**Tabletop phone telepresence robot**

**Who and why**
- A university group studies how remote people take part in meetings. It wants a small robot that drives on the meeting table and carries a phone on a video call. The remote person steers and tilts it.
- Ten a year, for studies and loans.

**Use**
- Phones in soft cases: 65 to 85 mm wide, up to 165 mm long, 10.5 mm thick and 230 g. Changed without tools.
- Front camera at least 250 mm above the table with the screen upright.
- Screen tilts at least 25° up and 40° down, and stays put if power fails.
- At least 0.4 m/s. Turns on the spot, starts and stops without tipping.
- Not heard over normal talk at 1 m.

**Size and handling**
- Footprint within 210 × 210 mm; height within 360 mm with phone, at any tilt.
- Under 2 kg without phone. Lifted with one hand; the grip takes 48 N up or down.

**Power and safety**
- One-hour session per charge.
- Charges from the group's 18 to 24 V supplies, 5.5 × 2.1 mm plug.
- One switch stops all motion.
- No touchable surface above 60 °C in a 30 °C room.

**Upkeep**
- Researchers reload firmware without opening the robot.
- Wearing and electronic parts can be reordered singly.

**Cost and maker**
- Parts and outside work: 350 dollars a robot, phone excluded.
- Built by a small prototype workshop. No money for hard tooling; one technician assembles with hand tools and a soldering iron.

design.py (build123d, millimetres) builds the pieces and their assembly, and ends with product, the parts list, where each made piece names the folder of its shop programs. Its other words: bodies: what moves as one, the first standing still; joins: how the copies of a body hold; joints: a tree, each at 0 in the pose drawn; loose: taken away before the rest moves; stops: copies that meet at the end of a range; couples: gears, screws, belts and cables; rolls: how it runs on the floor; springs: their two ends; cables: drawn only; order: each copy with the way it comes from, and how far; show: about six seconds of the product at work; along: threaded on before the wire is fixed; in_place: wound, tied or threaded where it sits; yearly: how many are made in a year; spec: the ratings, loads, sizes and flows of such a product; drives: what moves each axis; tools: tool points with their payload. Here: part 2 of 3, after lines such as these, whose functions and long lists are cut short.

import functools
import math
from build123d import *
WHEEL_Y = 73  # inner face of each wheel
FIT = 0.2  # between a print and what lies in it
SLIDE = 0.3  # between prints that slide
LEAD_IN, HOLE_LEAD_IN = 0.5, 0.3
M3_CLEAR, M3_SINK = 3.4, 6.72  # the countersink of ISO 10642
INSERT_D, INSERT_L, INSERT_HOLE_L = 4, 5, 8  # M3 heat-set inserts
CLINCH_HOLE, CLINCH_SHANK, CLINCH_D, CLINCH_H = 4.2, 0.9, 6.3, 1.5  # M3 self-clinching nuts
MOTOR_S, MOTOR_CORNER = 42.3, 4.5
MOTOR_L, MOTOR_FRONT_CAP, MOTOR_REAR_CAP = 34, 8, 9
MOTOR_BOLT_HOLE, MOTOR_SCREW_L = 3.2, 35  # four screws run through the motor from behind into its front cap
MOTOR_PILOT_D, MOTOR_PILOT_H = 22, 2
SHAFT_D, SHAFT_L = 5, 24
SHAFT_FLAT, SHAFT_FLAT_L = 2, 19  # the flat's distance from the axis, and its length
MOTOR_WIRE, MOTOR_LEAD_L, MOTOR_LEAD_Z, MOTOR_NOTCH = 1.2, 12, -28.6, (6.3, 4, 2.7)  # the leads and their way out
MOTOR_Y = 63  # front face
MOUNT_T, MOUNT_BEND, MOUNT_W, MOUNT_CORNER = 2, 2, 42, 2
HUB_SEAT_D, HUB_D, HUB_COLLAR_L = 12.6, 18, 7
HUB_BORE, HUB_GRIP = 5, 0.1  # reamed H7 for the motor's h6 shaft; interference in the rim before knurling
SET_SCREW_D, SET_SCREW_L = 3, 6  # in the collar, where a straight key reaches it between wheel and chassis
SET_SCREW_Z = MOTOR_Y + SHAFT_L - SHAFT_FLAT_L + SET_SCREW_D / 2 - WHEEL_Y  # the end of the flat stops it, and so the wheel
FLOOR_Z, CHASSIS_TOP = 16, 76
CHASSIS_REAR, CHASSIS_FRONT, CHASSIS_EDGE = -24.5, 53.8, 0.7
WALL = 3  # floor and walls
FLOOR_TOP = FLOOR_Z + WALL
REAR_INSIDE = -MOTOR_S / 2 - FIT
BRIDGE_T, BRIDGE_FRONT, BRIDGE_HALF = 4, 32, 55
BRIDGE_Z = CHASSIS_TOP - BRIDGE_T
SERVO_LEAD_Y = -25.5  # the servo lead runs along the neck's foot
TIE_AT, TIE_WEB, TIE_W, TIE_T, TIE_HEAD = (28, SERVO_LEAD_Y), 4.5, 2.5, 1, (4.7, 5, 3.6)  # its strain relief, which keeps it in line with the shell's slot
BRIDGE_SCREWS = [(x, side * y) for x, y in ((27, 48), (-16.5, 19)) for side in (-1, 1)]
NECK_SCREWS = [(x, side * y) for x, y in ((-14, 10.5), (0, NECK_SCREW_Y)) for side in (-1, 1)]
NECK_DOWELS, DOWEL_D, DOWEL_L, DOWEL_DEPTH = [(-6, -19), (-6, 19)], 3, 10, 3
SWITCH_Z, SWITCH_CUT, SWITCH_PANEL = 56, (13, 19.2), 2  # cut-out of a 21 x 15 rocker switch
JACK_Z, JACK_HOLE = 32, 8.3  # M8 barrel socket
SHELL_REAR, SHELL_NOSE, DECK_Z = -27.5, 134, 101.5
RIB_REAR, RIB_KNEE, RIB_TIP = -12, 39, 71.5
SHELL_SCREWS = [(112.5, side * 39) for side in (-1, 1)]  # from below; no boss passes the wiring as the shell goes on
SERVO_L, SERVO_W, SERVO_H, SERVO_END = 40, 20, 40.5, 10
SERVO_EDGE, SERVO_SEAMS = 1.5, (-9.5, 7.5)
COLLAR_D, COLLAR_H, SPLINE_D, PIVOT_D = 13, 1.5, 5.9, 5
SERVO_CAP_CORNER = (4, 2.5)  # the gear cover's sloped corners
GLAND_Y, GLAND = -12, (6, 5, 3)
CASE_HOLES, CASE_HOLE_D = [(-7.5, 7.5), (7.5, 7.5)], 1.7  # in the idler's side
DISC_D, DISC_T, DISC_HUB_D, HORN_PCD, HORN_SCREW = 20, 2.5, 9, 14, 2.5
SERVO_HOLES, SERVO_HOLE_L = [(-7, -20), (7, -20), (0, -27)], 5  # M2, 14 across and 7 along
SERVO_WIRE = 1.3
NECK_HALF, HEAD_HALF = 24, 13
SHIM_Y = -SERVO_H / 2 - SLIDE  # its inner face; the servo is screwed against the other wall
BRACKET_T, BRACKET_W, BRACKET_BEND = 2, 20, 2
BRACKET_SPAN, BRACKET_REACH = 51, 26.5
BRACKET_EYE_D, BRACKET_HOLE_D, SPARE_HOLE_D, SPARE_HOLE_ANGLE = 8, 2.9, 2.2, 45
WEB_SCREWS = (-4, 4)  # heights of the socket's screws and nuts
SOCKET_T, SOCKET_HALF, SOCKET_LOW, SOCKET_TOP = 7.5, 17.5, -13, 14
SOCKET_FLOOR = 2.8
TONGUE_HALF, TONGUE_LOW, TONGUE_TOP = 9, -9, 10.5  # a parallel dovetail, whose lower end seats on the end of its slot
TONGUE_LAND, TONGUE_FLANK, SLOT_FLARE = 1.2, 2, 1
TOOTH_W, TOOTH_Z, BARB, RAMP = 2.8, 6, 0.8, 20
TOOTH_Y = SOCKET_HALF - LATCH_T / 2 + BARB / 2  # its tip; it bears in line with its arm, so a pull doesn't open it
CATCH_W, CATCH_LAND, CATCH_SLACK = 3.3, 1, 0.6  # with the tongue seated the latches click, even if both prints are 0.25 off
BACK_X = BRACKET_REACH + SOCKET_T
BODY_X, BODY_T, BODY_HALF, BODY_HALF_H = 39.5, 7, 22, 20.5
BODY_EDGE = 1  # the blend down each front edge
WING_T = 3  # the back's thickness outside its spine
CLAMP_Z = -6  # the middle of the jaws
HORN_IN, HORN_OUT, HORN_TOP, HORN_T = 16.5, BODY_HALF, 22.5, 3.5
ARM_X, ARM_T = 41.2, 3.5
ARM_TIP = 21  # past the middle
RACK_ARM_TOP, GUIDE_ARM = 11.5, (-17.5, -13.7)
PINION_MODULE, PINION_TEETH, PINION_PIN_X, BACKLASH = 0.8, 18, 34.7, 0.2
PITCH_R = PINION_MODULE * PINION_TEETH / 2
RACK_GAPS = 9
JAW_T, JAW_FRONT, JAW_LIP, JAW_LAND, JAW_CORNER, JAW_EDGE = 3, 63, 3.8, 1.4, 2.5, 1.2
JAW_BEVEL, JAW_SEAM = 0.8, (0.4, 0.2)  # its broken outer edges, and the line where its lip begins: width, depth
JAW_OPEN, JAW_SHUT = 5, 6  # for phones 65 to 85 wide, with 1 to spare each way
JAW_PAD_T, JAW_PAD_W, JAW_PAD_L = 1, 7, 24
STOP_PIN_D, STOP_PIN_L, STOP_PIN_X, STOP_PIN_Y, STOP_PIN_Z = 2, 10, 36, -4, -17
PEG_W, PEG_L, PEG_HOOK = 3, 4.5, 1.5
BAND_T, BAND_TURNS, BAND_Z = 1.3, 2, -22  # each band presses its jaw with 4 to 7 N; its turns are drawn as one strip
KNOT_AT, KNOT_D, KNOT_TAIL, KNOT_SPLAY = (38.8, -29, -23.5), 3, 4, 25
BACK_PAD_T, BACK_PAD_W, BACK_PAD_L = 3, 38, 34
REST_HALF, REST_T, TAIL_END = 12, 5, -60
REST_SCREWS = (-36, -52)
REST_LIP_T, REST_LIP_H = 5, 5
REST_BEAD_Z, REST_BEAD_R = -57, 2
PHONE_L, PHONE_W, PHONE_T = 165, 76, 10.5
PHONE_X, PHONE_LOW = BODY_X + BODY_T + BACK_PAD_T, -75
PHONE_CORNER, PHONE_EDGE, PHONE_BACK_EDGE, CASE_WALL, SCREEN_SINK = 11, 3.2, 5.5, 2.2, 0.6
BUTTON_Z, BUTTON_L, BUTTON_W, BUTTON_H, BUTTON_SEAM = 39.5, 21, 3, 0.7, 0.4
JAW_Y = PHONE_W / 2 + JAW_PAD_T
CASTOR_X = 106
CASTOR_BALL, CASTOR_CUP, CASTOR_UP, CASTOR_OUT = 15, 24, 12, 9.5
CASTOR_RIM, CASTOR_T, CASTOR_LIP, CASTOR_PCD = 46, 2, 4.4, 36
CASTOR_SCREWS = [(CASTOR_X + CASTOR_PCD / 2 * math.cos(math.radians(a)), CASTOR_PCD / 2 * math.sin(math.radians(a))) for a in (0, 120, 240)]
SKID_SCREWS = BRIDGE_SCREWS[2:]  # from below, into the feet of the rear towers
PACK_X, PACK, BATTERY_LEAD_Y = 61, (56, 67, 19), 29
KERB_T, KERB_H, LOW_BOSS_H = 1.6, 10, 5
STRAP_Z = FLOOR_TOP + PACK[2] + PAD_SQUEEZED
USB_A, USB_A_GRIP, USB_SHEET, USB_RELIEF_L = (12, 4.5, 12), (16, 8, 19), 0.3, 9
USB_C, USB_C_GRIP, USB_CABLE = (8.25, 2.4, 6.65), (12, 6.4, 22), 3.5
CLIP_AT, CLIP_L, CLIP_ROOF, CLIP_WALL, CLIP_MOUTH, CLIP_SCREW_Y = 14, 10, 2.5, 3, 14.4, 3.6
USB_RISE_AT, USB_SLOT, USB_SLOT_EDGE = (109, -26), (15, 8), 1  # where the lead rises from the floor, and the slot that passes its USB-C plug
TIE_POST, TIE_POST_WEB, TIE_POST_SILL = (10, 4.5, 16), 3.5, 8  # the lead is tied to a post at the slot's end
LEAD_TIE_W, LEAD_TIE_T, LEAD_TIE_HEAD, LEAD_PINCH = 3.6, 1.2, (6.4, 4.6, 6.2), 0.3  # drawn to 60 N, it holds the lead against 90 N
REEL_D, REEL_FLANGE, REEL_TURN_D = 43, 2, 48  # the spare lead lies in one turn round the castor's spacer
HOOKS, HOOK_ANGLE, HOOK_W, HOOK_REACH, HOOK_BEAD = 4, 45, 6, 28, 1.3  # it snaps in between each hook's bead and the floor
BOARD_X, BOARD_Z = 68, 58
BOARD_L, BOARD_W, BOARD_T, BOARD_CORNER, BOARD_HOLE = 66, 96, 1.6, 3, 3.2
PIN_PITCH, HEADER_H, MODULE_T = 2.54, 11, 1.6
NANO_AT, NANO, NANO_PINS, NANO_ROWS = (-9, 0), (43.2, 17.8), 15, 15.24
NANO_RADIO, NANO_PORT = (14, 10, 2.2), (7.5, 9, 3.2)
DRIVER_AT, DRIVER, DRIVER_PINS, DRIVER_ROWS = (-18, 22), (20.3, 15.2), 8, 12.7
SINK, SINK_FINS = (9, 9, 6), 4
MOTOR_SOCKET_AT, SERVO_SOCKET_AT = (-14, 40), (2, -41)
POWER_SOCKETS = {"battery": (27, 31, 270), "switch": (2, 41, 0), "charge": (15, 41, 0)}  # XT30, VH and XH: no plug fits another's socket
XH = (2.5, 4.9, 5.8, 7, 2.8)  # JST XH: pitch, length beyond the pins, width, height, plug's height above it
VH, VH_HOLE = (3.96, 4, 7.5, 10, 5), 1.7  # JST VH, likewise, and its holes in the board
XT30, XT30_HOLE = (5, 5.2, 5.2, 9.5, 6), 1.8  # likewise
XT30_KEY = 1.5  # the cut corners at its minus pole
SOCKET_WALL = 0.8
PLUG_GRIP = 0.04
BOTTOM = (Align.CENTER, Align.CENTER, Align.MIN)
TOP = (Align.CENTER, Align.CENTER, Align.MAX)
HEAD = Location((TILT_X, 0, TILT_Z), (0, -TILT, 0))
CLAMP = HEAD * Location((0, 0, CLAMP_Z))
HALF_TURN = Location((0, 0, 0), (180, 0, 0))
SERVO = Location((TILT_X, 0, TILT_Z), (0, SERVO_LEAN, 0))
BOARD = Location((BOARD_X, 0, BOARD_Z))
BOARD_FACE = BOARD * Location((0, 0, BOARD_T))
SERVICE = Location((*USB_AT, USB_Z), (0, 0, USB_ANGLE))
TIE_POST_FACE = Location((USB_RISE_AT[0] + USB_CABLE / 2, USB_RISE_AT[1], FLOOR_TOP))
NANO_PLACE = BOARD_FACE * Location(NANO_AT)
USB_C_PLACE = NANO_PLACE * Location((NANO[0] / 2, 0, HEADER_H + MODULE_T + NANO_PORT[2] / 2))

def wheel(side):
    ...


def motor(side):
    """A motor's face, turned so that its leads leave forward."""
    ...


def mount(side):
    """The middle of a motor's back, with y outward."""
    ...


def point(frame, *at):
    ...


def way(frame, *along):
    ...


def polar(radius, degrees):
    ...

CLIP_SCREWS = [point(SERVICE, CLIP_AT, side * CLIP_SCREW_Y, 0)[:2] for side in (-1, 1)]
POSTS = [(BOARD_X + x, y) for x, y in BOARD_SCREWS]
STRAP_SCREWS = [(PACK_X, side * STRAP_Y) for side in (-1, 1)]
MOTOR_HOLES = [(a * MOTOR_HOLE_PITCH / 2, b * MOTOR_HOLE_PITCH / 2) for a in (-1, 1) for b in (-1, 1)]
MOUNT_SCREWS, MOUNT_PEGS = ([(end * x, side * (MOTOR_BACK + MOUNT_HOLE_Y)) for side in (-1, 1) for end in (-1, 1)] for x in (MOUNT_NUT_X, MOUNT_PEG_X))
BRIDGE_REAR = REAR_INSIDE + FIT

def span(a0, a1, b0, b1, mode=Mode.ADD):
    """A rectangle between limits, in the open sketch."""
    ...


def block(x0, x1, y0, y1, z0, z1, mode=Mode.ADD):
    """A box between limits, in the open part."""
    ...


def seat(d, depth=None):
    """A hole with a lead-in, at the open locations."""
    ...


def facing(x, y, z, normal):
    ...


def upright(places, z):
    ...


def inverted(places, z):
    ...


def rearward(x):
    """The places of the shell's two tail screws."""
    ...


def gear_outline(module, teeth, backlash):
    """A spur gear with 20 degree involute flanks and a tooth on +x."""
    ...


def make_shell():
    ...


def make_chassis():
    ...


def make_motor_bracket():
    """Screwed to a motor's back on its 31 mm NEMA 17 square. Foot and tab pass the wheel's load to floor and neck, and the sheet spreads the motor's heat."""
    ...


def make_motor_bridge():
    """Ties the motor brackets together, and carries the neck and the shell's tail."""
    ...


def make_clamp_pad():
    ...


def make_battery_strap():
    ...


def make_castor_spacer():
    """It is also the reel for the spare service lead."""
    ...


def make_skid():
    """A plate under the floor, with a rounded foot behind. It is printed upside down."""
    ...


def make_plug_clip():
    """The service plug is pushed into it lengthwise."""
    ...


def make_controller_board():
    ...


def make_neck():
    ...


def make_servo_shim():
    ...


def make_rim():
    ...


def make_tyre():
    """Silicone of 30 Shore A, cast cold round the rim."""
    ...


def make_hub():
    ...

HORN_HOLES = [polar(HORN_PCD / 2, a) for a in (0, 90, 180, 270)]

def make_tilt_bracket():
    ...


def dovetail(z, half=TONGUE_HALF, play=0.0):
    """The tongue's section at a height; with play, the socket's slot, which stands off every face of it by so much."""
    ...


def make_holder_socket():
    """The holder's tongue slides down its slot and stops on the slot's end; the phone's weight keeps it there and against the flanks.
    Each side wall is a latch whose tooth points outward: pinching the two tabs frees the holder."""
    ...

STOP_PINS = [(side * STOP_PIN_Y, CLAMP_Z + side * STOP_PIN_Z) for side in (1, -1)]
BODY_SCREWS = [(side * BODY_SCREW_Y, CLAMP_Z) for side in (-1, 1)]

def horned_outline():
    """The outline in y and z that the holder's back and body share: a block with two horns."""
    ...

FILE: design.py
def make_holder_back():
    inner, ledge = TOOTH_Y - BARB, TOOTH_Z - CATCH_SLACK
    land = ledge - CATCH_LAND
    with BuildPart() as back:
        with BuildSketch(Plane.YZ.offset(BODY_X)):
            add(horned_outline())
        extrude(amount=-WING_T)
        with BuildSketch(Plane.YZ.offset(BODY_X)):  # spine and tail
            span(-REST_HALF, REST_HALF, TAIL_END, SOCKET_TOP)
        extrude(amount=BACK_X - BODY_X)
        loft([dovetail(z, TONGUE_HALF - less) for z, less in ((TONGUE_LOW, SLOT_FLARE), (TONGUE_LOW + 2 * SLOT_FLARE, 0), (TONGUE_TOP, 0))], ruled=True)  # the tongue and its lead-in
        nose = back.edges().filter_by_position(Axis.Z, TONGUE_LOW - FIT, TONGUE_LOW + FIT).filter_by_position(Axis.X, 0, BACK_X - FIT)
        chamfer(nose.group_by(Axis.X)[0], LEAD_IN)
        for side in (-1, 1):
            with BuildSketch(Plane.YZ.offset(BODY_X - WING_T)):  # the catch under each latch's tooth
                tip = land - CATCH_W / math.tan(math.radians(RAMP))
                Polygon(*[(side * y, z) for y, z in ((inner + CATCH_W, tip), (inner + CATCH_W, ledge), (inner, ledge), (inner, land))][::side], align=None)
            extrude(amount=BACK_X + SLIDE + WING_T - BODY_X)
        with Locations(*[facing(BODY_X - WING_T, y, z, (-1, 0, 0)) for y, z in BODY_SCREWS]):
            CounterSinkHole(M3_CLEAR / 2, M3_SINK / 2, WING_T, counter_sink_angle=90)
        with Locations(*[facing(BODY_X, y, z, (1, 0, 0)) for y, z in STOP_PINS]):
            seat(STOP_PIN_D + FIT, BODY_X - STOP_PIN_X + FIT)
        with Locations(facing(BODY_X, 0, CLAMP_Z, (1, 0, 0))):  # the pinion's pin
            seat(DOWEL_D + FIT, BODY_X - PINION_PIN_X)
        with Locations(*[facing(BACK_X, 0, z, (-1, 0, 0)) for z in REST_SCREWS]):
            CounterSinkHole(M3_CLEAR / 2, M3_SINK / 2, BODY_X - BACK_X, counter_sink_angle=90)
    return back.part


def peg(y, z, hook):
    """The outline in y and z of a peg for an elastic band: it hangs from z, and hooks toward hook."""
    with BuildSketch() as outline:
        span(y - PEG_W / 2, y + PEG_W / 2, z, -BODY_HALF_H - PEG_L)
        span(y, y + hook * (PEG_W / 2 + PEG_HOOK - LEAD_IN), -BODY_HALF_H - PEG_L + PEG_HOOK, -BODY_HALF_H - PEG_L)
    return outline.sketch


BODY_PEG_Y, JAW_PEG_Y = -BODY_HALF - PEG_W / 2 - PEG_HOOK, 1 - JAW_Y
ARMS = [(PITCH_R - PINION_MODULE, RACK_ARM_TOP), GUIDE_ARM]


def make_holder_body():
    top, pocket = CLAMP_Z + BODY_HALF_H, PITCH_R + PINION_MODULE + LEAD_IN
    with BuildSketch() as ear:  # carries a band's peg
        span(BODY_PEG_Y, -BODY_HALF, -BODY_HALF_H, GUIDE_ARM[0] - SLIDE)
        add(peg(BODY_PEG_Y, GUIDE_ARM[0] - SLIDE, 1))
    with BuildPart() as body:
        with BuildSketch(Plane.YZ.offset(BODY_X)):
            add(horned_outline())
        extrude(amount=BODY_T)
        with BuildSketch(Plane.XZ) as scoop:  # the horns are thinner than the block
            span(BODY_X + HORN_T, BODY_X + 2 * BODY_T, top, 2 * HORN_TOP)
            fillet(scoop.vertices().group_by(Axis.X)[0].sort_by(Axis.Y)[0], HORN_T - LEAD_IN)
        extrude(amount=BODY_HALF, both=True, mode=Mode.SUBTRACT)
        fillet(body.edges().filter_by(Axis.Z).group_by(Axis.X)[-1], BODY_EDGE)
        with BuildSketch(Plane.YZ.offset(BODY_X)):
            with Locations((0, CLAMP_Z)), PolarLocations(0, 2):
                add(ear.sketch)
        extrude(amount=ARM_X + ARM_T - BODY_X)
        with BuildSketch(Plane.XZ):  # four channels for the jaws' arms
            for side in (-1, 1):
                for low, high in ARMS:
                    span(ARM_X - SLIDE, ARM_X + ARM_T + SLIDE, CLAMP_Z + side * (low - SLIDE), CLAMP_Z + side * (high + SLIDE))
        extrude(amount=BODY_HALF, both=True, mode=Mode.SUBTRACT)
        with Locations(facing(BODY_X, 0, CLAMP_Z, (-1, 0, 0))):  # the pinion's pocket
            Hole(pocket, ARM_X + ARM_T + SLIDE - BODY_X)
            Cone(pocket, pocket + HOLE_LEAD_IN, HOLE_LEAD_IN, align=TOP, mode=Mode.SUBTRACT)
        with Locations(*[facing(BODY_X, y, z, (-1, 0, 0)) for y, z in STOP_PINS]):
            seat(STOP_PIN_D + FIT, STOP_PIN_X + STOP_PIN_L - BODY_X)
        with Locations(*[facing(BODY_X, y, z, (-1, 0, 0)) for y, z in BODY_SCREWS]):
            seat(INSERT_D, BODY_T)
    return body.part


def make_jaw():
    """The right jaw, about the pinion's axis; the left one is the same, turned half round."""
    lip = JAW_FRONT - JAW_LAND - JAW_LIP
    pitch, flank = math.pi * PINION_MODULE, math.tan(math.radians(20))
    with BuildPart() as jaw:
        with BuildSketch(Plane.XY.offset(GUIDE_ARM[0])) as section:
            Polygon((ARM_X, -JAW_Y - JAW_T), (JAW_FRONT, -JAW_Y - JAW_T), (JAW_FRONT, JAW_LIP - JAW_Y), (lip + JAW_LIP, JAW_LIP - JAW_Y), (lip, -JAW_Y), (ARM_X, -JAW_Y), align=None)
            fillet(section.vertices().group_by(Axis.X)[-1], JAW_EDGE)
        extrude(amount=RACK_ARM_TOP - GUIDE_ARM[0])
        with BuildSketch(Plane.XZ) as outline:
            span(ARM_X, JAW_FRONT + 0.1, GUIDE_ARM[0], RACK_ARM_TOP)
            fillet(outline.vertices().group_by(Axis.X)[-1], JAW_CORNER)
        extrude(amount=2 * JAW_Y, mode=Mode.INTERSECT)
        with BuildSketch(Plane.YZ) as bevels:
            span(-JAW_Y - JAW_T, 0, GUIDE_ARM[0], RACK_ARM_TOP)
            chamfer(bevels.vertices().group_by(Axis.X)[0], JAW_BEVEL)
        extrude(amount=JAW_FRONT, mode=Mode.INTERSECT)
        block(lip - JAW_SEAM[0], lip, -JAW_Y - JAW_T, JAW_SEAM[1] - JAW_Y - JAW_T, GUIDE_ARM[0], RACK_ARM_TOP, Mode.SUBTRACT)
        with BuildSketch(Plane.YZ.offset(ARM_X)) as arms:
            for low, high in ARMS:
                span(-JAW_Y, ARM_TIP, low, high)
            chamfer(arms.vertices().group_by(Axis.X)[-1], LEAD_IN)
            add(peg(JAW_PEG_Y, GUIDE_ARM[0], -1))
            with Locations((0, PITCH_R)), GridLocations(pitch, 0, RACK_GAPS, 1):  # the rack
                deep, gap = 1.25 * PINION_MODULE, pitch / 4
                Polygon((-gap - deep * flank, -deep), (gap + deep * flank, -deep), (gap - deep * flank, deep), (deep * flank - gap, deep), align=None, mode=Mode.SUBTRACT)
            span(STOP_PIN_Y - STOP_PIN_D / 2 - JAW_SHUT, STOP_PIN_Y + STOP_PIN_D / 2 + JAW_OPEN, GUIDE_ARM[0], STOP_PIN_Z + STOP_PIN_D / 2 + SLIDE, Mode.SUBTRACT)
        extrude(amount=ARM_T)
    return jaw.part


PINION_X = BODY_X + SLIDE


def make_jaw_pinion():
    """Keeps the two jaws equally far from the middle."""
    with BuildPart() as pinion:
        extrude(gear_outline(PINION_MODULE, PINION_TEETH, BACKLASH), amount=ARM_X + ARM_T - PINION_X, dir=(0, 0, 1))
        with Locations(facing(0, 0, 0, (0, 0, -1))):
            seat(DOWEL_D + SLIDE)
    return pinion.part


def make_phone_rest():
    stem, lip = BODY_X + REST_T, PHONE_X + PHONE_T + SLIDE
    top, low = CLAMP_Z - BODY_HALF_H, PHONE_LOW - REST_LIP_T
    crown = PHONE_LOW + REST_LIP_H - REST_LIP_T / 2
    with BuildPart() as rest:
        with BuildSketch(Plane.XZ):
            with BuildLine():
                knee = low + PHONE_X + PHONE_T - PHONE_EDGE - BODY_X
                Polyline((stem, TAIL_END), (stem, top), (BODY_X, top), (BODY_X, knee))
                RadiusArc((BODY_X, knee), (PHONE_X + PHONE_T - PHONE_EDGE, low), low - knee)
                Line((PHONE_X + PHONE_T - PHONE_EDGE, low), (lip + REST_LIP_T - crown + low, low))
                RadiusArc((lip + REST_LIP_T - crown + low, low), (lip + REST_LIP_T, crown), low - crown)
                ThreePointArc((lip + REST_LIP_T, crown), (lip + REST_LIP_T / 2, crown + REST_LIP_T / 2), (lip, crown))
                Polyline((lip, crown), (lip, PHONE_LOW), (PHONE_X + 1, PHONE_LOW), (PHONE_X - 1, PHONE_LOW + REST_LIP_H), (stem, TAIL_END))
            make_face()
            with Locations((stem, REST_BEAD_Z)):  # a bead across the stem
                Circle(REST_BEAD_R)
        extrude(amount=REST_HALF, both=True)
        with Locations(*[facing(BODY_X, 0, z, (-1, 0, 0)) for z in REST_SCREWS]):
            seat(INSERT_D, REST_T)
    return rest.part


def make_back_pad():
    with BuildPart() as pad:
        with BuildSketch():
            RectangleRounded(BACK_PAD_W, BACK_PAD_L, 3)
        extrude(amount=BACK_PAD_T)
    return pad.part


def make_jaw_pad():
    with BuildPart() as pad:
        with BuildSketch():
            RectangleRounded(JAW_PAD_W, JAW_PAD_L, 1)
        extrude(amount=JAW_PAD_T)
    return pad.part


# ---- Bought units ----

def motor_slice(top, thickness):
    with BuildPart() as part:
        with Locations((0, 0, top)):
            Box(MOTOR_S, MOTOR_S, thickness, align=TOP)
        chamfer(part.edges().filter_by(Axis.Z), MOTOR_CORNER)
    return part.part


def make_motor_caps():
    with BuildPart() as caps:
        add([motor_slice(0, MOTOR_FRONT_CAP), motor_slice(MOTOR_REAR_CAP - MOTOR_L, MOTOR_REAR_CAP)])
        Cylinder(MOTOR_PILOT_D / 2, MOTOR_PILOT_H, align=BOTTOM)
        with Locations((0, 0, MOTOR_PILOT_H)):
            CounterBoreHole(SHAFT_D / 2 + 0.1, 0.9 * SHAFT_D, 0.6, MOTOR_PILOT_H + MOTOR_FRONT_CAP - 1)
        with Locations(*MOTOR_HOLES):
            Hole(1.5, MOTOR_FRONT_CAP)
        with Locations(*inverted(MOTOR_HOLES, -MOTOR_L)):
            Hole(MOTOR_BOLT_HOLE / 2, MOTOR_REAR_CAP)
        with Locations((0, -MOTOR_S / 2, MOTOR_LEAD_Z)):
            Box(*MOTOR_NOTCH, mode=Mode.SUBTRACT)
    return caps.part


def make_motor_stator():
    with BuildPart() as stator:
        add(motor_slice(-MOTOR_FRONT_CAP, MOTOR_L - MOTOR_FRONT_CAP - MOTOR_REAR_CAP))
        with Locations(*MOTOR_HOLES):
            Hole(MOTOR_BOLT_HOLE / 2, MOTOR_L)
    return stator.part


def make_motor_shaft():
    with BuildPart() as shaft:
        with Locations((0, 0, SHAFT_L)):
            Cylinder(SHAFT_D / 2, SHAFT_L + MOTOR_FRONT_CAP - 1.2, align=TOP)
        chamfer(shaft.edges().group_by(Axis.Z)[-1], 0.3)
        block(-SHAFT_D, -SHAFT_FLAT, -SHAFT_D, SHAFT_D, SHAFT_L - SHAFT_FLAT_L, SHAFT_L, Mode.SUBTRACT)
    return shaft.part


def make_motor_leads():
    with BuildPart() as leads:
        with BuildSketch(Plane.XZ.offset((MOTOR_S - MOTOR_NOTCH[1]) / 2)):
            with Locations((0, MOTOR_LEAD_Z)), GridLocations(1.05 * MOTOR_WIRE, 0, 4, 1):
                Circle(MOTOR_WIRE / 2)
        extrude(amount=MOTOR_LEAD_L + MOTOR_NOTCH[1] / 2)
    return leads.part


def make_servo_case():
    half, span_half = SERVO_H / 2, BRACKET_SPAN / 2
    with BuildPart() as case:
        block(-SERVO_W / 2, SERVO_W / 2, -half, half, SERVO_END - SERVO_L, SERVO_END)
        fillet(case.edges().filter_by(Axis.Y), SERVO_EDGE)
        chamfer(case.faces().filter_by(Plane.XZ).edges(), 1)
        for y in SERVO_SEAMS:  # the joints of its three parts
            with BuildSketch(Plane.XZ.offset(-y)):
                with Locations((0, SERVO_END - SERVO_L / 2)):
                    Rectangle(SERVO_W + 1, SERVO_L + 1)
                    RectangleRounded(SERVO_W - 0.6, SERVO_L - 0.6, SERVO_EDGE, mode=Mode.SUBTRACT)
            extrude(amount=-0.3, mode=Mode.SUBTRACT)
        with BuildSketch(Plane.XZ.offset(-SERVO_SEAMS[1])):
            for side in (-1, 1):
                Polygon(*[(side * (SERVO_W / 2 - x), SERVO_END - z) for x, z in ((0, 0), (SERVO_CAP_CORNER[0], 0), (0, SERVO_CAP_CORNER[1]))][::side], align=None)
        extrude(amount=-half, mode=Mode.SUBTRACT)
        with Locations(*[facing(x, -half, z, (0, -1, 0)) for x, z in CASE_HOLES]):
            Hole(CASE_HOLE_D / 2, SERVO_HOLE_L)
        with Locations(*[facing(0, side * half, 0, (0, side, 0)) for side in (-1, 1)]):
            Cylinder(COLLAR_D / 2, COLLAR_H, align=BOTTOM)
        with Locations(facing(0, -span_half, 0, (0, -1, 0))):  # the idler's pivot
            Cylinder(PIVOT_D / 2, span_half - half, align=TOP)
            Hole(1.5, 8)
        with Locations(facing(0, half + COLLAR_H, 0, (0, 1, 0))):
            Hole(SPLINE_D / 2 + 0.05, 10)
        with Locations((0, GLAND_Y, SERVO_END)):
            Box(*GLAND, align=BOTTOM)
        with Locations(*[facing(x, half, z, (0, 1, 0)) for x, z in SERVO_HOLES]):
            Hole(1, SERVO_HOLE_L)
    return case.part


def servo_disc(side):
    """A 20 mm disc with four M2.5 holes on a 14 mm circle, and its hub."""
    with BuildPart() as disc:
        with BuildSketch(Plane.XZ.offset(-side * BRACKET_SPAN / 2)):
            Circle(DISC_D / 2)
            with Locations(*HORN_HOLES):
                Circle(HORN_SCREW / 2, mode=Mode.SUBTRACT)
        extrude(amount=side * DISC_T)
        with Locations(facing(0, side * BRACKET_SPAN / 2, 0, (0, side, 0))):
            Cylinder(DISC_HUB_D / 2, (BRACKET_SPAN - SERVO_H) / 2 - COLLAR_H - 0.1, align=TOP)
    return disc.part


def make_servo_output():
    with BuildPart() as output:
        add(servo_disc(1))
        with Locations(facing(0, BRACKET_SPAN / 2, 0, (0, 1, 0))):
            Cylinder(SPLINE_D / 2, 13.5, align=TOP)
            Hole(1.5, 8)
    return output.part


def make_servo_idler():
    with BuildPart() as idler:
        add(servo_disc(-1))
        with Locations(facing(0, -BRACKET_SPAN / 2, 0, (0, -1, 0))):
            CounterBoreHole(PIVOT_D / 2 + 0.05, BRACKET_EYE_D / 2 - LEAD_IN, FIT, BRACKET_SPAN / 2)
    return idler.part


def make_castor_housing():
    middle = CASTOR_BALL / 2 - CASTOR_OUT
    mouth = math.sqrt(CASTOR_BALL ** 2 / 4 - (middle + CASTOR_LIP) ** 2)
    with BuildPart() as housing:
        Cylinder(CASTOR_CUP / 2, CASTOR_UP, align=BOTTOM)
        fillet(housing.edges().group_by(Axis.Z)[-1], 3)
        Cylinder(CASTOR_RIM / 2, CASTOR_T, align=TOP)
        Cone(mouth + 0.9, CASTOR_CUP / 2 + 0.5, CASTOR_LIP, align=TOP)
        with Locations((0, 0, middle)):
            Sphere(CASTOR_BALL / 2 + 0.1, mode=Mode.SUBTRACT)
        with PolarLocations(CASTOR_PCD / 2, len(CASTOR_SCREWS)):
            Hole(M3_CLEAR / 2)
    return housing.part


def make_castor_ball():
    with BuildPart() as ball:
        with Locations((0, 0, CASTOR_BALL / 2 - CASTOR_OUT)):
            Sphere(CASTOR_BALL / 2)
    return ball.part


def make_battery_pack():
    with BuildPart() as pack:
        Box(*PACK, align=BOTTOM)
        fillet(pack.edges().filter_by(Axis.Y), PACK[2] / 2 - 1)
    return pack.part


def header_rows(pins, rows):
    """A module's two pin rows, standing in their socket strips."""
    with BuildPart() as strips:
        with GridLocations(0, rows, 1, 2):
            Box(pins * PIN_PITCH, PIN_PITCH, HEADER_H, align=BOTTOM)
    return strips.part


def make_radio_module():
    top = HEADER_H + MODULE_T
    with BuildPart() as module:
        with Locations((0, 0, HEADER_H)):
            Box(*NANO, MODULE_T, align=BOTTOM)
        with Locations(((NANO_RADIO[0] - NANO[0]) / 2, 0, top)):
            Box(*NANO_RADIO, align=BOTTOM)
        with Locations(((NANO[0] - NANO_PORT[0]) / 2, 0, top)):
            Box(*NANO_PORT, align=BOTTOM)
        with BuildSketch(Plane.YZ.offset(NANO[0] / 2)):  # USB-C mouth
            with Locations((0, top + NANO_PORT[2] / 2)):
                SlotOverall(*USB_C[:2])
        extrude(amount=-USB_C[2], mode=Mode.SUBTRACT)
        with Locations((0, 0, top)), GridLocations(PIN_PITCH, NANO_ROWS, NANO_PINS, 2):
            Box(0.7, 0.7, 1.2, align=BOTTOM)
    return module.part


def make_radio_sockets():
    return header_rows(NANO_PINS, NANO_ROWS)


def make_driver_module():
    top = HEADER_H + MODULE_T
    with BuildPart() as module:
        with Locations((0, 0, HEADER_H)):
            Box(*DRIVER, MODULE_T, align=BOTTOM)
        with Locations((0, 0, top)), GridLocations(PIN_PITCH, DRIVER_ROWS, DRIVER_PINS, 2):
            Box(0.7, 0.7, 1.2, align=BOTTOM)
    return module.part


def make_driver_sink():
    with BuildPart() as sink:
        with Locations((0, 0, HEADER_H + MODULE_T)):
            Box(*SINK, align=BOTTOM)
        with Locations((0, 0, HEADER_H + MODULE_T + 2)), GridLocations(SINK[0] / (SINK_FINS - 0.5), 0, SINK_FINS - 1, 1):
            Box(SINK[0] / (2 * SINK_FINS - 1), SINK[1], SINK[2], align=BOTTOM, mode=Mode.SUBTRACT)
    return sink.part


def make_driver_sockets():
    return header_rows(DRIVER_PINS, DRIVER_ROWS)


def plug_body(series, poles, grip=PLUG_GRIP):
    """A keyed plug as it stands in its socket."""
    pitch, beyond, width, height, proud = series
    with BuildPart() as plug:
        with BuildSketch(Plane.XY.offset(2 * SOCKET_WALL)):
            Rectangle(pitch * (poles - 1) + beyond - 2 * SOCKET_WALL + grip, width - 2 * SOCKET_WALL + grip)
            span(-SOCKET_WALL, SOCKET_WALL, 0, width / 2)
        extrude(amount=height + proud - 2 * SOCKET_WALL)
    return plug.part


def socket_body(series, poles):
    pitch, beyond, width, height, _ = series
    with BuildPart() as socket:
        Box(pitch * (poles - 1) + beyond, width, height, align=BOTTOM)
        add(plug_body(series, poles, grip=0), mode=Mode.SUBTRACT)
    return socket.part


def make_motor_socket():
    return socket_body(XH, 4)


def make_motor_plug():
    return plug_body(XH, 4)


def make_servo_socket():
    return socket_body(XH, 3)


def make_servo_plug():
    return plug_body(XH, 3)


def make_power_socket():
    return socket_body(VH, 2)


def make_power_plug():
    return plug_body(VH, 2)


def xt30_body(inset, low, top):
    """An XT30's section between two heights. Its corners are cut at pole 1, the minus, on -x; the square end is pole 2, the plus."""
    with BuildPart() as body:
        with BuildSketch(Plane.XY.offset(low)) as section:
            Rectangle(XT30[0] + XT30[1] - 2 * inset, XT30[2] - 2 * inset)
            chamfer(section.vertices().group_by(Axis.X)[0], XT30_KEY - inset * (2 - math.sqrt(2)))
        extrude(amount=top - low)
    return body.part


def make_battery_socket():
    with BuildPart() as socket:
        add(xt30_body(0, 0, XT30[3]))
        add(xt30_body(SOCKET_WALL, 2 * SOCKET_WALL, XT30[3]), mode=Mode.SUBTRACT)
    return socket.part


def make_battery_plug():
    return xt30_body(SOCKET_WALL - PLUG_GRIP / 2, 2 * SOCKET_WALL, XT30[3] + XT30[4])


def make_charge_header():
    return socket_body(XH, 2)


def make_charge_plug():
    return plug_body(XH, 2)

def make_usb_shell():
    """The steel shell of a USB-A plug, pointing to -x."""
    with BuildPart() as shell:
        with BuildSketch(Plane.YZ):
            RectangleRounded(*USB_A[:2], 0.5)
            span(USB_SHEET - USB_A[0] / 2, USB_A[0] / 2 - USB_SHEET, 0, USB_A[1] / 2 - USB_SHEET, Mode.SUBTRACT)
        extrude(amount=-USB_A[2])
    return shell.part


def make_usb_grip():
    with BuildPart() as grip:
        with BuildSketch(Plane.YZ):
            RectangleRounded(*USB_A_GRIP[:2], 2)
        extrude(amount=USB_A_GRIP[2])
        with Locations(facing(USB_A_GRIP[2], 0, 0, (1, 0, 0))):
            Cone(USB_CABLE / 2 + 1.2, USB_CABLE / 2 + 0.4, USB_RELIEF_L, align=BOTTOM)
    return grip.part


def make_usb_c_plug():
    with BuildPart() as plug:
        with BuildSketch(Plane.YZ):
            SlotOverall(USB_C[0] + PLUG_GRIP, USB_C[1] + PLUG_GRIP)
        extrude(amount=-USB_C[2])
        with BuildSketch(Plane.YZ):
            RectangleRounded(*USB_C_GRIP[:2], 2)
        extrude(amount=USB_C_GRIP[2])
    return plug.part


def make_rocker_switch():
    with BuildPart() as switch:
        Box(21, 15, 2, align=BOTTOM)
        Box(19, 12.7, 11, align=TOP)
        with BuildSketch(Plane.XZ):
            Polygon((-8.3, 2), (8.3, 2), (8.3, 5.1), (-8.3, 3.1), align=None)
        extrude(amount=5, both=True)
        with Locations((0, 0, -11)), GridLocations(7, 0, 2, 1):
            Box(0.8, 4.8, 6.1, align=TOP)
    return switch.part


def make_charge_socket():
    with BuildPart() as socket:
        Cylinder(5, 2, align=BOTTOM)
        Cylinder(4, 8, align=TOP)
        Cylinder(3.25, 13, align=TOP)
        with BuildSketch(Plane.XY.offset(2)):  # for a 5.5 x 2.1 plug
            Circle(2.85)
            Circle(1, mode=Mode.SUBTRACT)
        extrude(amount=-9, mode=Mode.SUBTRACT)
    return socket.part


def make_cable_tie():
    """Drawn tight round the servo's lead and the bridge's web."""
    top = BRIDGE_T + SERVO_WIRE
    with BuildPart() as tie:
        with BuildSketch(Plane.YZ) as loop:
            span(-TIE_WEB / 2 - TIE_T, TIE_WEB / 2 + TIE_T, -TIE_T, top + TIE_T)
            fillet(loop.vertices(), TIE_T)
            span(-TIE_WEB / 2, TIE_WEB / 2, 0, top, Mode.SUBTRACT)
        extrude(amount=TIE_W / 2, both=True)
        with Locations((0, (TIE_WEB + TIE_HEAD[1]) / 2, BRIDGE_T)):
            Box(*TIE_HEAD, align=BOTTOM)
    return tie.part


def make_lead_tie():
    """Drawn tight round the service lead and the web of its post."""
    half = TIE_POST[1] / 2
    with BuildPart() as tie:
        with BuildSketch() as loop:
            span(LEAD_PINCH - USB_CABLE, TIE_POST_WEB, -half, half)
            inside = fillet(loop.vertices().group_by(Axis.X)[0], USB_CABLE / 2)
            offset(amount=LEAD_TIE_T)
            add(inside, mode=Mode.SUBTRACT)
        extrude(amount=LEAD_TIE_W)
        with Locations((TIE_POST_WEB / 2, half + LEAD_TIE_HEAD[1] / 2, LEAD_TIE_W / 2)):
            Box(*LEAD_TIE_HEAD)
        with Locations((TIE_POST_WEB / 2, half + LEAD_TIE_T + LEAD_TIE_HEAD[1] / 2, LEAD_TIE_W / 2)):  # the pawl's room
            Box(2 * LEAD_TIE_T, LEAD_TIE_HEAD[1], LEAD_TIE_W + 2 * SLIDE, mode=Mode.SUBTRACT)
    return tie.part


def make_elastic_band():
    """Stretched from the right jaw's peg to the body's."""
    front = ARM_X + ARM_T
    jaw, body = JAW_PEG_Y - PEG_W / 2, BODY_PEG_Y + PEG_W / 2
    with BuildPart() as band:
        with BuildSketch(Plane.XY.offset(BAND_Z)):
            inside = Polygon((ARM_X, jaw), (front, jaw), (front, body), (BODY_X, body), (BODY_X, body - PEG_W), align=None)
            offset(amount=BAND_T)
            add(inside, mode=Mode.SUBTRACT)
        extrude(amount=BAND_TURNS * BAND_T / 2, both=True)
        with Locations(KNOT_AT):
            Sphere(KNOT_D / 2)
            for side in (-1, 1):
                Cylinder(BAND_T / 2, KNOT_TAIL, rotation=(0, side * KNOT_SPLAY, 0), align=TOP)
    return band.part


def phone_slab(inset, back, front):
    with BuildPart() as slab:
        with BuildSketch(Plane.YZ.offset(back)):
            with Locations((0, PHONE_LOW + PHONE_L / 2)):
                RectangleRounded(PHONE_W - 2 * inset, PHONE_L - 2 * inset, PHONE_CORNER - inset)
        extrude(amount=front - back)
    return slab.part


def make_phone_case():
    front, top = PHONE_X + PHONE_T, PHONE_LOW + PHONE_L
    with BuildPart() as case:
        add(phone_slab(0, PHONE_X, front))
        fillet(case.faces().sort_by(Axis.X)[0].edges(), PHONE_BACK_EDGE)
        fillet(case.faces().sort_by(Axis.X)[-1].edges(), PHONE_EDGE)
        add(phone_slab(CASE_WALL, PHONE_X + CASE_WALL, front), mode=Mode.SUBTRACT)
        with BuildSketch(Plane.XZ.offset(PHONE_W / 2 - 1)):  # volume key, with a seam round it
            with Locations((front - PHONE_T / 2 + 1.5, BUTTON_Z)):
                SlotOverall(BUTTON_L + 2 * BUTTON_SEAM, BUTTON_W + 2 * BUTTON_SEAM, rotation=90)
        extrude(amount=1, mode=Mode.SUBTRACT)
        with BuildSketch(Plane.XZ.offset(PHONE_W / 2 - 1)):
            with Locations((front - PHONE_T / 2 + 1.5, BUTTON_Z)):
                SlotOverall(BUTTON_L, BUTTON_W, rotation=90)
        extrude(amount=1 + BUTTON_H)
        with Locations((front - PHONE_T / 2, -PHONE_W / 5, top)):  # microphone
            Hole(0.8, CASE_WALL)
    return case.part


def make_phone():
    screen, top = PHONE_X + PHONE_T - SCREEN_SINK, PHONE_LOW + PHONE_L - CASE_WALL
    with BuildPart() as phone:
        add(phone_slab(CASE_WALL, PHONE_X + CASE_WALL, screen))
        with BuildSketch(Plane.YZ.offset(screen)):  # earpiece and camera
            with Locations((0, top - 1.5)):
                SlotOverall(14, 1)
            with Locations((-PHONE_W / 3, top - 7)):
                Circle(2)
        extrude(amount=-0.3, mode=Mode.SUBTRACT)
    return phone.part


# ---- Standard fasteners: the head bears on z = 0 and the shank points to -z ----

def pan_screw(d, length):
    """ISO 7045, with a cross recess."""
    head_d, head_h = {2: (4, 1.6), 2.5: (5, 2.1), 3: (5.6, 2.4)}[d]
    with BuildPart() as screw:
        Cylinder(head_d / 2, head_h, align=BOTTOM)
        fillet(screw.edges().group_by(Axis.Z)[-1], 0.55 * head_h)
        Cylinder(d / 2, length, align=TOP)
        with BuildSketch(Plane.XY.offset(head_h)):
            Rectangle(1.1 * d, 0.25 * d)
            Rectangle(0.25 * d, 1.1 * d)
        extrude(amount=-0.6 * head_h, mode=Mode.SUBTRACT)
    return screw.part


def socket_screw(kind, length):
    """M3 with a hexagon socket: ISO 4762 cap, ISO 7380 button, ISO 10642 countersunk or ISO 4026 set screw."""
    top, key = {"cap": (3, 2.5), "button": (1.65, 2), "countersunk": (0, 2), "set": (0, 1.5)}[kind]
    with BuildPart() as screw:
        if kind == "cap":
            Cylinder(2.75, top, align=BOTTOM)
        elif kind == "button":
            Cylinder(2.85, top, align=BOTTOM)
            fillet(screw.edges().group_by(Axis.Z)[-1], 1.3)
        elif kind == "countersunk":
            Cone(1.5, M3_SINK / 2, M3_SINK / 2 - 1.5, align=TOP)
        Cylinder(1.5, length, align=TOP)
        with BuildSketch(Plane.XY.offset(top)):
            RegularPolygon(key / 2, 6, major_radius=False)
        extrude(amount=-1.2, mode=Mode.SUBTRACT)
    return screw.part


def hexagon_nut(d):
    """ISO 4032 M3 or the thin ISO 4035 M8, standing on z = 0."""
    flats, height = {3: (5.5, 2.4), 8: (13, 4)}[d]
    with BuildPart() as nut:
        with BuildSketch():
            RegularPolygon(flats / 2, 6, major_radius=False)
            Circle(d / 2, mode=Mode.SUBTRACT)
        extrude(amount=height)
    return nut.part


def clinch_nut():
    with BuildPart() as nut:
        Cylinder(CLINCH_D / 2, CLINCH_H, align=BOTTOM)
        Cylinder(CLINCH_HOLE / 2, CLINCH_SHANK, align=TOP)
        Hole(1.5)
    return nut.part


def insert(length):
    with BuildPart() as part:
        Cylinder(INSERT_D / 2, length, align=TOP)
        Hole(1.5)
    return part.part


def dowel(d, length):
    with BuildPart() as pin:
        Cylinder(d / 2, length, align=BOTTOM)
        chamfer(pin.edges().filter_by(GeomType.CIRCLE), 0.1 * d)
    return pin.part


SIDES = (-1, 1)
JAWS = (CLAMP, CLAMP * HALF_TURN)
DRIVER_PLACES = [BOARD_FACE * Location((DRIVER_AT[0], side * DRIVER_AT[1], 0)) for side in SIDES]
MOTOR_SOCKET_PLACES = [BOARD_FACE * Location((MOTOR_SOCKET_AT[0], side * MOTOR_SOCKET_AT[1], 0)) for side in SIDES]
SERVO_SOCKET_PLACE = BOARD_FACE * Location(SERVO_SOCKET_AT)
BATTERY_SOCKET_PLACE, POWER_SOCKET_PLACE, CHARGE_HEADER_PLACE = [BOARD_FACE * Location((x, y, 0), (0, 0, turn)) for x, y, turn in POWER_SOCKETS.values()]
SWITCH_PLACE = Location((CHASSIS_REAR, 0, SWITCH_Z), (0, -90, 0))
JACK_PLACE = Location((CHASSIS_REAR, 0, JACK_Z), (0, -90, 0))

if __name__ == "__main__":
    rim, tyre, hub, jaw, jaw_pad, band, motor_bracket = make_rim(), make_tyre(), make_hub(), make_jaw(), make_jaw_pad(), make_elastic_band(), make_motor_bracket()
    motor_caps, motor_stator, motor_shaft, motor_leads = make_motor_caps(), make_motor_stator(), make_motor_shaft(), make_motor_leads()
    driver, driver_sink, driver_sockets = make_driver_module(), make_driver_sink(), make_driver_sockets()
    motor_socket, motor_plug = make_motor_socket(), make_motor_plug()
    brass_insert, web_nut, foot_nut, motor_screw = insert(INSERT_L), hexagon_nut(3), clinch_nut(), pan_screw(3, MOTOR_SCREW_L)
    long_dowel, stop_pin = dowel(DOWEL_D, DOWEL_L), dowel(STOP_PIN_D, STOP_PIN_L)
    sunk_8, sunk_10, sunk_12 = (socket_screw("countersunk", length) for length in (8, 10, 12))
    cap_12, button_6, set_screw = socket_screw("cap", 12), socket_screw("button", 6), socket_screw("set", SET_SCREW_L)
    pan_6, pan_8, pan_16, horn_screw, servo_screw = pan_screw(3, 6), pan_screw(3, 8), pan_screw(3, 16), pan_screw(HORN_SCREW, 5), pan_screw(2, 8)
    assembly = Compound(children=[
        Location() * make_chassis(),  # Chassis-1
        Location() * make_shell(),  # Shell-1
        Location() * make_motor_bridge(),  # Motor bridge-1
        Location() * make_neck(),  # Neck-1
        *[mount(side) * motor_bracket for side in SIDES],  # Motor bracket
        *[place * foot_nut for place in upright(MOUNT_SCREWS, FLOOR_TOP + MOUNT_T)],  # Clinch nut
        *[mount(side) * facing(x, -MOUNT_T, z, (0, -1, 0)) * motor_screw for side in SIDES for x, z in MOTOR_HOLES],  # Motor screw
        *[motor(side) * motor_caps for side in SIDES],  # Motor caps
        *[motor(side) * motor_stator for side in SIDES],  # Motor stator
        *[motor(side) * motor_leads for side in SIDES],  # Motor leads
        *[wheel(side) * Location((0, 0, MOTOR_Y - WHEEL_Y)) * motor_shaft for side in SIDES],  # Motor shaft
        *[wheel(side) * hub for side in SIDES],  # Hub
        *[wheel(side) * facing(-SHAFT_FLAT - SET_SCREW_L, 0, SET_SCREW_Z, (-1, 0, 0)) * set_screw for side in SIDES],  # Set screw
        *[wheel(side) * rim for side in SIDES],  # Rim
        *[wheel(side) * tyre for side in SIDES],  # Tyre
        Location((PACK_X, 0, FLOOR_TOP + PACK[2]), (0, 0, 90)) * make_clamp_pad(),  # Clamp pad-1
        Location((PACK_X, 0, FLOOR_TOP)) * make_battery_pack(),  # Battery pack-1
        Location((PACK_X, 0, STRAP_Z)) * make_battery_strap(),  # Battery strap-1
        Location((CASTOR_X, 0, CASTOR_OUT)) * make_castor_spacer(),  # Castor spacer-1
        Location((CASTOR_X, 0, CASTOR_OUT)) * make_castor_housing(),  # Castor housing-1
        Location((CASTOR_X, 0, CASTOR_OUT)) * make_castor_ball(),  # Castor ball-1
        Location() * make_skid(),  # Skid-1
        SWITCH_PLACE * make_rocker_switch(),  # Main switch-1
        JACK_PLACE * make_charge_socket(),  # Charge socket-1
        Location((REAR_INSIDE, 0, JACK_Z), (0, 90, 0)) * hexagon_nut(8),  # Socket nut-1
        BOARD * make_controller_board(),  # Controller board-1
        NANO_PLACE * make_radio_sockets(),  # Radio sockets-1
        NANO_PLACE * make_radio_module(),  # Radio module-1
        *[place * driver_sockets for place in DRIVER_PLACES],  # Driver sockets
        *[place * driver for place in DRIVER_PLACES],  # Driver module
        *[place * driver_sink for place in DRIVER_PLACES],  # Driver sink
        *[place * motor_socket for place in MOTOR_SOCKET_PLACES],  # Motor socket
        *[place * motor_plug for place in MOTOR_SOCKET_PLACES],  # Motor plug
        SERVO_SOCKET_PLACE * make_servo_socket(),  # Servo socket-1
        SERVO_SOCKET_PLACE * make_servo_plug(),  # Servo plug-1
        BATTERY_SOCKET_PLACE * make_battery_socket(),  # Battery socket-1
        BATTERY_SOCKET_PLACE * make_battery_plug(),  # Battery plug-1
        POWER_SOCKET_PLACE * make_power_socket(),  # Power socket-1
        POWER_SOCKET_PLACE * make_power_plug(),  # Power plug-1
        CHARGE_HEADER_PLACE * make_charge_header(),  # Charge header-1
        CHARGE_HEADER_PLACE * make_charge_plug(),  # Charge plug-1
        Location((*TIE_AT, BRIDGE_Z)) * make_cable_tie(),  # Cable tie-1
        TIE_POST_FACE * Location((0, 0, TIE_POST_SILL)) * make_lead_tie(),  # Lead tie-1
        USB_C_PLACE * make_usb_c_plug(),  # USB-C plug-1
        SERVICE * Location((CLIP_AT, 0, 0)) * make_plug_clip(),  # Plug clip-1
        SERVICE * make_usb_grip(),  # USB-A grip-1
        SERVICE * make_usb_shell(),  # USB-A shell-1
        SERVO * make_servo_case(),  # Servo case-1
        SERVO * Location((0, SHIM_Y, 0), (90, 0, 0)) * make_servo_shim(),  # Servo shim-1
        HEAD * make_servo_output(),  # Servo output-1
        HEAD * make_servo_idler(),  # Servo idler-1
        HEAD * make_tilt_bracket(),  # Tilt bracket-1
        HEAD * make_holder_socket(),  # Holder socket-1
        HEAD * make_holder_back(),  # Holder back-1
        HEAD * make_holder_body(),  # Holder body-1
        HEAD * make_phone_rest(),  # Phone rest-1
        *[place * jaw for place in JAWS],  # Jaw
        *[place * Location((PHONE_X + PHONE_T / 2 - 1, JAW_PAD_T - JAW_Y, (RACK_ARM_TOP + GUIDE_ARM[0]) / 2), (90, 0, 0)) * jaw_pad for place in JAWS],  # Jaw pad
        *[place * band for place in JAWS],  # Elastic band
        CLAMP * Plane((PINION_X, 0, 0), x_dir=(0, 0, 1), z_dir=(1, 0, 0)).location * make_jaw_pinion(),  # Jaw pinion-1
        *[HEAD * facing(STOP_PIN_X, y, z, (1, 0, 0)) * stop_pin for y, z in STOP_PINS],  # Stop pin
        CLAMP * Plane.YZ.offset(BODY_X + BODY_T).location * make_back_pad(),  # Back pad-1
        HEAD * make_phone_case(),  # Phone case-1
        HEAD * make_phone(),  # Phone-1
        *[place * brass_insert for place in upright(BRIDGE_SCREWS, BRIDGE_Z) + upright(STRAP_SCREWS, STRAP_Z) + upright(POSTS, BOARD_Z) + inverted(CASTOR_SCREWS + CLIP_SCREWS, FLOOR_Z)],  # Insert
        *[place * brass_insert for place in inverted(SHELL_SCREWS, FLOOR_TOP) + rearward(BRIDGE_REAR) + inverted(NECK_SCREWS, CHASSIS_TOP)],  # Insert
        *[HEAD * facing(BODY_X, y, z, (-1, 0, 0)) * brass_insert for y, z in BODY_SCREWS],  # Insert
        *[HEAD * facing(BODY_X, 0, z, (-1, 0, 0)) * brass_insert for z in REST_SCREWS],  # Insert
        *[place * brass_insert for place in inverted(SKID_SCREWS, FLOOR_Z)],  # Insert
        *[place * long_dowel for place in upright(NECK_DOWELS, CHASSIS_TOP - DOWEL_DEPTH)],  # Dowel
        HEAD * facing(PINION_PIN_X, 0, CLAMP_Z, (1, 0, 0)) * long_dowel,  # Dowel-3
        *[place * sunk_10 for place in upright(BRIDGE_SCREWS, CHASSIS_TOP)],  # Countersunk screw M3x10
        *[HEAD * facing(BACK_X, 0, z, (-1, 0, 0)) * sunk_10 for z in REST_SCREWS],  # Countersunk screw M3x10
        *[place * sunk_8 for place in inverted(CLIP_SCREWS, FLOOR_Z - CLIP_ROOF)],  # Clip screw
        *[HEAD * facing(BODY_X - WING_T, y, z, (-1, 0, 0)) * sunk_8 for y, z in BODY_SCREWS],  # Body screw
        *[place * sunk_12 for place in rearward(SHELL_REAR)],  # Tail screw
        *[HEAD * facing(BRACKET_REACH + SOCKET_FLOOR, 0, z, (1, 0, 0)) * sunk_8 for z in WEB_SCREWS],  # Web screw
        *[HEAD * facing(BRACKET_REACH - BRACKET_T, 0, z, (-1, 0, 0)) * web_nut for z in WEB_SCREWS],  # Web nut
        *[place * cap_12 for place in inverted(NECK_SCREWS[:2], BRIDGE_Z) + inverted(NECK_SCREWS[2:], BRIDGE_Z - MOUNT_T)],  # Neck screw
        *[place * pan_8 for place in inverted(MOUNT_SCREWS + SHELL_SCREWS, FLOOR_Z) + upright(STRAP_SCREWS, STRAP_Z + WALL) + inverted(SKID_SCREWS, FLOOR_Z - WALL)],  # Pan screw M3x8
        *[place * pan_6 for place in upright(POSTS, BOARD_Z + BOARD_T)],  # Board screw
        *[place * pan_16 for place in inverted(CASTOR_SCREWS, CASTOR_OUT - CASTOR_T)],  # Castor screw
        *[SERVO * facing(x, NECK_HALF, z, (0, 1, 0)) * servo_screw for x, z in SERVO_HOLES],  # Servo screw
        *[HEAD * facing(x, side * (BRACKET_SPAN / 2 + BRACKET_T), z, (0, side, 0)) * horn_screw for side in SIDES for x, z in HORN_HOLES],  # Horn screw
        SERVO * facing(0, -BRACKET_SPAN / 2, 0, (0, -1, 0)) * button_6,  # Centre screw-1
        HEAD * facing(0, BRACKET_SPAN / 2, 0, (0, 1, 0)) * button_6,  # Centre screw-2
    ])


def copies(name, first, last=None):
    """Copies 1 to first of a piece, or first to last."""
    return [f"{name}-{k}" for k in (range(1, first + 1) if last is None else range(first, last + 1))]


def put(names, direction, travel):
    return {"put": [names] if isinstance(names, str) else names, "from": list(direction), "travel": travel}


def made(folder, material, finish, **more):
    return {"folder": folder, "material": material, "finish": finish, **more}


def unit(name, material, finish, grams, **more):
    return {"bought": name, "material": material, "finish": finish, "grams": grams, **more}


def tapped(d, pitch, start, end):
    return {"male": False, "d": d, "pitch": pitch, "from": list(start), "to": list(end)}


def lead(d, finish, first, last, *points):
    """A cable on the base that leaves along first, passes the points and arrives along last."""
    ways = [first, *[tuple((Vector(b) - Vector(a)).normalized() + (Vector(c) - Vector(b)).normalized()) for a, b, c in zip(points, points[1:], points[2:])], last]
    return {"d": d, "finish": finish, "through": [["base", list(p), list(w)] for p, w in zip(points, ways)]}


UP, DOWN, FORWARD, REARWARD = (0, 0, 1), (0, 0, -1), (1, 0, 0), (-1, 0, 0)
SCREEN, PHONE_UP = way(HEAD, 1, 0, 0), way(HEAD, 0, 0, 1)
BEHIND = way(HEAD, -1, 0, 0)
XH_TOP = XH[3] + XH[4]
CHARGE_POLES = ((-1, "red pvc"), (1, "black pvc"))  # pole 1 is the plus
BATTERY_POLES = ((-1, "black pvc"), (1, "red pvc"))  # on an XT30 pole 1 is the minus


SERVO_WAY = [  # the middle wire's places, each with the way that the flat lead spreads there
    ((29.3, -10, 231), (-0.8, -0.5, -0.4)), ((20, -3.5, 232.5), (0, -0.7, -0.7)), ((7.5, 5.5, 224), (0, -1, 0)), ((-4, 14, 207), (0, -1, 0)),
    ((-13, 24.5, 191.5), (-0.5, -0.7, 0)), ((-17, 26, 175), (-1, -0.3, 0)), ((-26, 21, 158), (-0.7, -0.7, 0)), ((-31.5, 13, 140), (0, -1, 0)),
    ((-32, 1, 121), (0, -1, 0)), ((-32, -10, 107), (0, -1, 0.3)), ((-32.5, -19, 93), (0, -0.5, 1)), ((-28.5, SERVO_LEAD_Y, 93.5), (0, 0, 1)),
    ((-21.5, SERVO_LEAD_Y, 101), (-0.5, 0, 1)), ((RIB_REAR, SERVO_LEAD_Y, 103.7), (0, 0, 1)), ((-3, SERVO_LEAD_Y, 101), (0.3, 0, 1)), ((5, SERVO_LEAD_Y, 93), (0.8, 0, 0.6)),
    ((16, SERVO_LEAD_Y, 80), (0, 1, 0)), ((*TIE_AT, CHASSIS_TOP + SERVO_WIRE / 2), (0, 1, 0)), ((40, -29.5, 80), (0, 1, 0)), ((51, -36, 87), (0, 0.5, -1)), ((63, -41, 84), (0, 0, -1))]


def servo_wire(k, finish):
    """One of the servo lead's three wires: over the lip, down the neck's back, round its foot and in under the right rib."""
    d = k * SERVO_WIRE
    return lead(SERVO_WIRE, finish, way(SERVO, 0, 0, 1), DOWN, point(SERVO, -d, GLAND_Y, SERVO_END + GLAND[2]),
                *[tuple(Vector(place) + Vector(spread) * d) for place, spread in SERVO_WAY], point(SERVO_SOCKET_PLACE, -k * XH[0], 0, XH_TOP))


def terminal(place, series, pole):
    """Where a wire leaves a two-pole plug."""
    return point(place, pole * series[0] / 2, 0, series[3] + series[4])


def motor_lead(side):
    """It rises inside the chassis's side wall, clear of the shell."""
    plug = point(MOTOR_SOCKET_PLACES[side > 0], 0, 0, XH_TOP)
    start = point(motor(side), 0, -MOTOR_S / 2 - MOTOR_LEAD_L, MOTOR_LEAD_Z)
    return lead(2.8, "black pvc", FORWARD, DOWN, start, (45.5, side * 36.5, 48), (51, side * 47.5, 48), (51.5, side * 58, 61), (52, side * 57.5, 76), (53, side * 46.5, 80), plug)


def battery_wire(pole, finish):
    plug = terminal(BATTERY_SOCKET_PLACE, XT30, pole)
    y = BATTERY_LEAD_Y - pole * XT30[0] / 2
    return lead(1.8, finish, FORWARD, DOWN, (PACK_X + PACK[0] / 2, y, FLOOR_TOP + KERB_H + 2), (101, y, 35), (108, y, 50), (112, y, 75), (103, plug[1], 83.5), plug)


def rear_wire(start, plug, finish, y, z):
    """From the rear wall, under the board and up its left side."""
    x = plug[0]
    return lead(1.8, finish, FORWARD, DOWN, start, (22, y, z), (x - 18, y + 2, z), (x, 25, z), (x, 48, z + 1), (x, 55, 60), (x, 55, 75), (x, 48, 82), plug)


def service_lead():
    """From the parked plug once round the castor's spacer, up through the floor along its post, and in a slack loop to the Wi-Fi module."""
    x, y = USB_RISE_AT
    reel, tie_z = Location((CASTOR_X, 0, CASTOR_OUT + REEL_FLANGE + USB_CABLE / 2)), FLOOR_TOP + TIE_POST_SILL
    turn = [point(reel, *polar(REEL_TURN_D / 2, angle), 0) for angle in range(-HOOK_ANGLE, 180 + HOOK_ANGLE + 1, 30)]
    below = lead(USB_CABLE, "black pvc", way(SERVICE, 1, 0, 0), UP, point(SERVICE, USB_A_GRIP[2] + USB_RELIEF_L, 0, 0), (106, -28.5, 10.5), (114.5, -23.5, 12.7), *turn,
                 (96, -22.3, 13.5), (102, -24.8, 15.5), (107, -25.7, 20.3), (x, y, tie_z))
    above = lead(USB_CABLE, "black pvc", UP, REARWARD, (x, y, FLOOR_TOP + TIE_POST[2]), (112.5, -26, 47), (119.5, -23, 58.5), (122, -13, 68), (114.5, -3, 73), point(USB_C_PLACE, USB_C_GRIP[2], 0, 0))
    return {**below, "through": below["through"] + above["through"]}


BLUE, TEAL, CHARCOAL, GREY, BLACK = "#1442c4 plastic", "#20333f plastic", "#24292b plastic", "#858e96 plastic", "#1b1b1d plastic"
STEPPER = "NEMA stepper motor 17, 42 x 34, D shaft 5 with a flat 19 long, 0.26 N m at 1.3 A, 2.4 ohm"
TILT_SERVO = "dual-shaft hobby servo 40 x 20 x 40.5, metal gears 310:1, 180 deg, 1.55 N m and 2.5 A stalled at 6 V, with horn and idler"
BALL_CASTOR = "ball castor 15, flange 46 with 3 screws, steel ball, 50 kg"
RADIO = "Arduino Nano ESP32 Wi-Fi module on socket strips"
DRIVER_NAME = "TMC2209 stepper driver module 28 V 2 A with heat sink, on socket strips"
USB_LEAD = "USB lead 0.3 m, cable 3.5, moulded USB-A plug"
PHONE = "smartphone 160 x 72 x 8 in a soft case"
HUB_COPIES = [[f"{name}-{k}" for name in ("Motor shaft", "Hub", "Set screw", "Rim", "Tyre")] for k in (1, 2)]
MOTOR_COPIES = [[f"Motor {name}-{k}" for name in ("caps", "stator", "leads", "shaft")] for k in (1, 2)]
SOCKET_COPIES = ["Radio sockets-1", *copies("Driver sockets", 2), *copies("Motor socket", 2), "Servo socket-1", "Battery socket-1", "Power socket-1", "Charge header-1"]
PLUG_COPIES = [*copies("Motor plug", 2), "Servo plug-1", "Battery plug-1", "Power plug-1", "Charge plug-1"]
JAW_AT = point(CLAMP, ARM_X + ARM_T / 2, 0, 0)
RACK_RATIO = math.radians(PITCH_R)

product = {
    "name": "Tabletop phone telepresence robot",
    "yearly": 10,
    "pieces": {
        "Chassis": made("chassis", "PETG", BLUE),
        "Shell": made("shell", "PLA", TEAL),
        "Motor bridge": made("motor_bridge", "PETG", BLACK),
        "Motor bracket": made("motor_bracket", "aluminium 5052-H32", "aluminium"),
        "Neck": made("neck", "PLA", BLUE),
        "Rim": made("rim", "PETG", CHARCOAL),
        "Tyre": made("tyre", "silicone", "#d2d3cf silicone"),  # cast cold in a printed mould
        "Hub": made("hub", "free-cutting steel 11SMnPb30", "blackened steel", threads=[tapped(SET_SCREW_D, 0.5, (-HUB_D / 2, 0, SET_SCREW_Z), (-HUB_BORE / 2, 0, SET_SCREW_Z))]),
        "Clamp pad": made("clamp_pad", "rubber", "black rubber"),
        "Battery strap": made("battery_strap", "PETG", BLUE),
        "Castor spacer": made("castor_spacer", "PETG", BLUE),
        "Plug clip": made("plug_clip", "PETG", BLACK),
        "Skid": made("skid", "PETG", BLACK),
        "Controller board": made("controller_board", "FR4", "#12307a plastic"),
        "Servo shim": made("servo_shim", "plywood", "ash"),
        "Tilt bracket": made("tilt_bracket", "aluminium 5052-H32", "aluminium"),
        "Holder socket": made("holder_socket", "PETG", GREY),
        "Holder back": made("holder_back", "PETG", BLACK),
        "Holder body": made("holder_body", "PETG", GREY),
        "Phone rest": made("phone_rest", "PETG", BLACK),
        "Jaw": made("jaw", "PETG", BLACK),
        "Jaw pinion": made("jaw_pinion", "PETG", GREY),
        "Jaw pad": made("jaw_pad", "rubber", "black rubber"),
        "Back pad": made("back_pad", "foam", "black foam"),
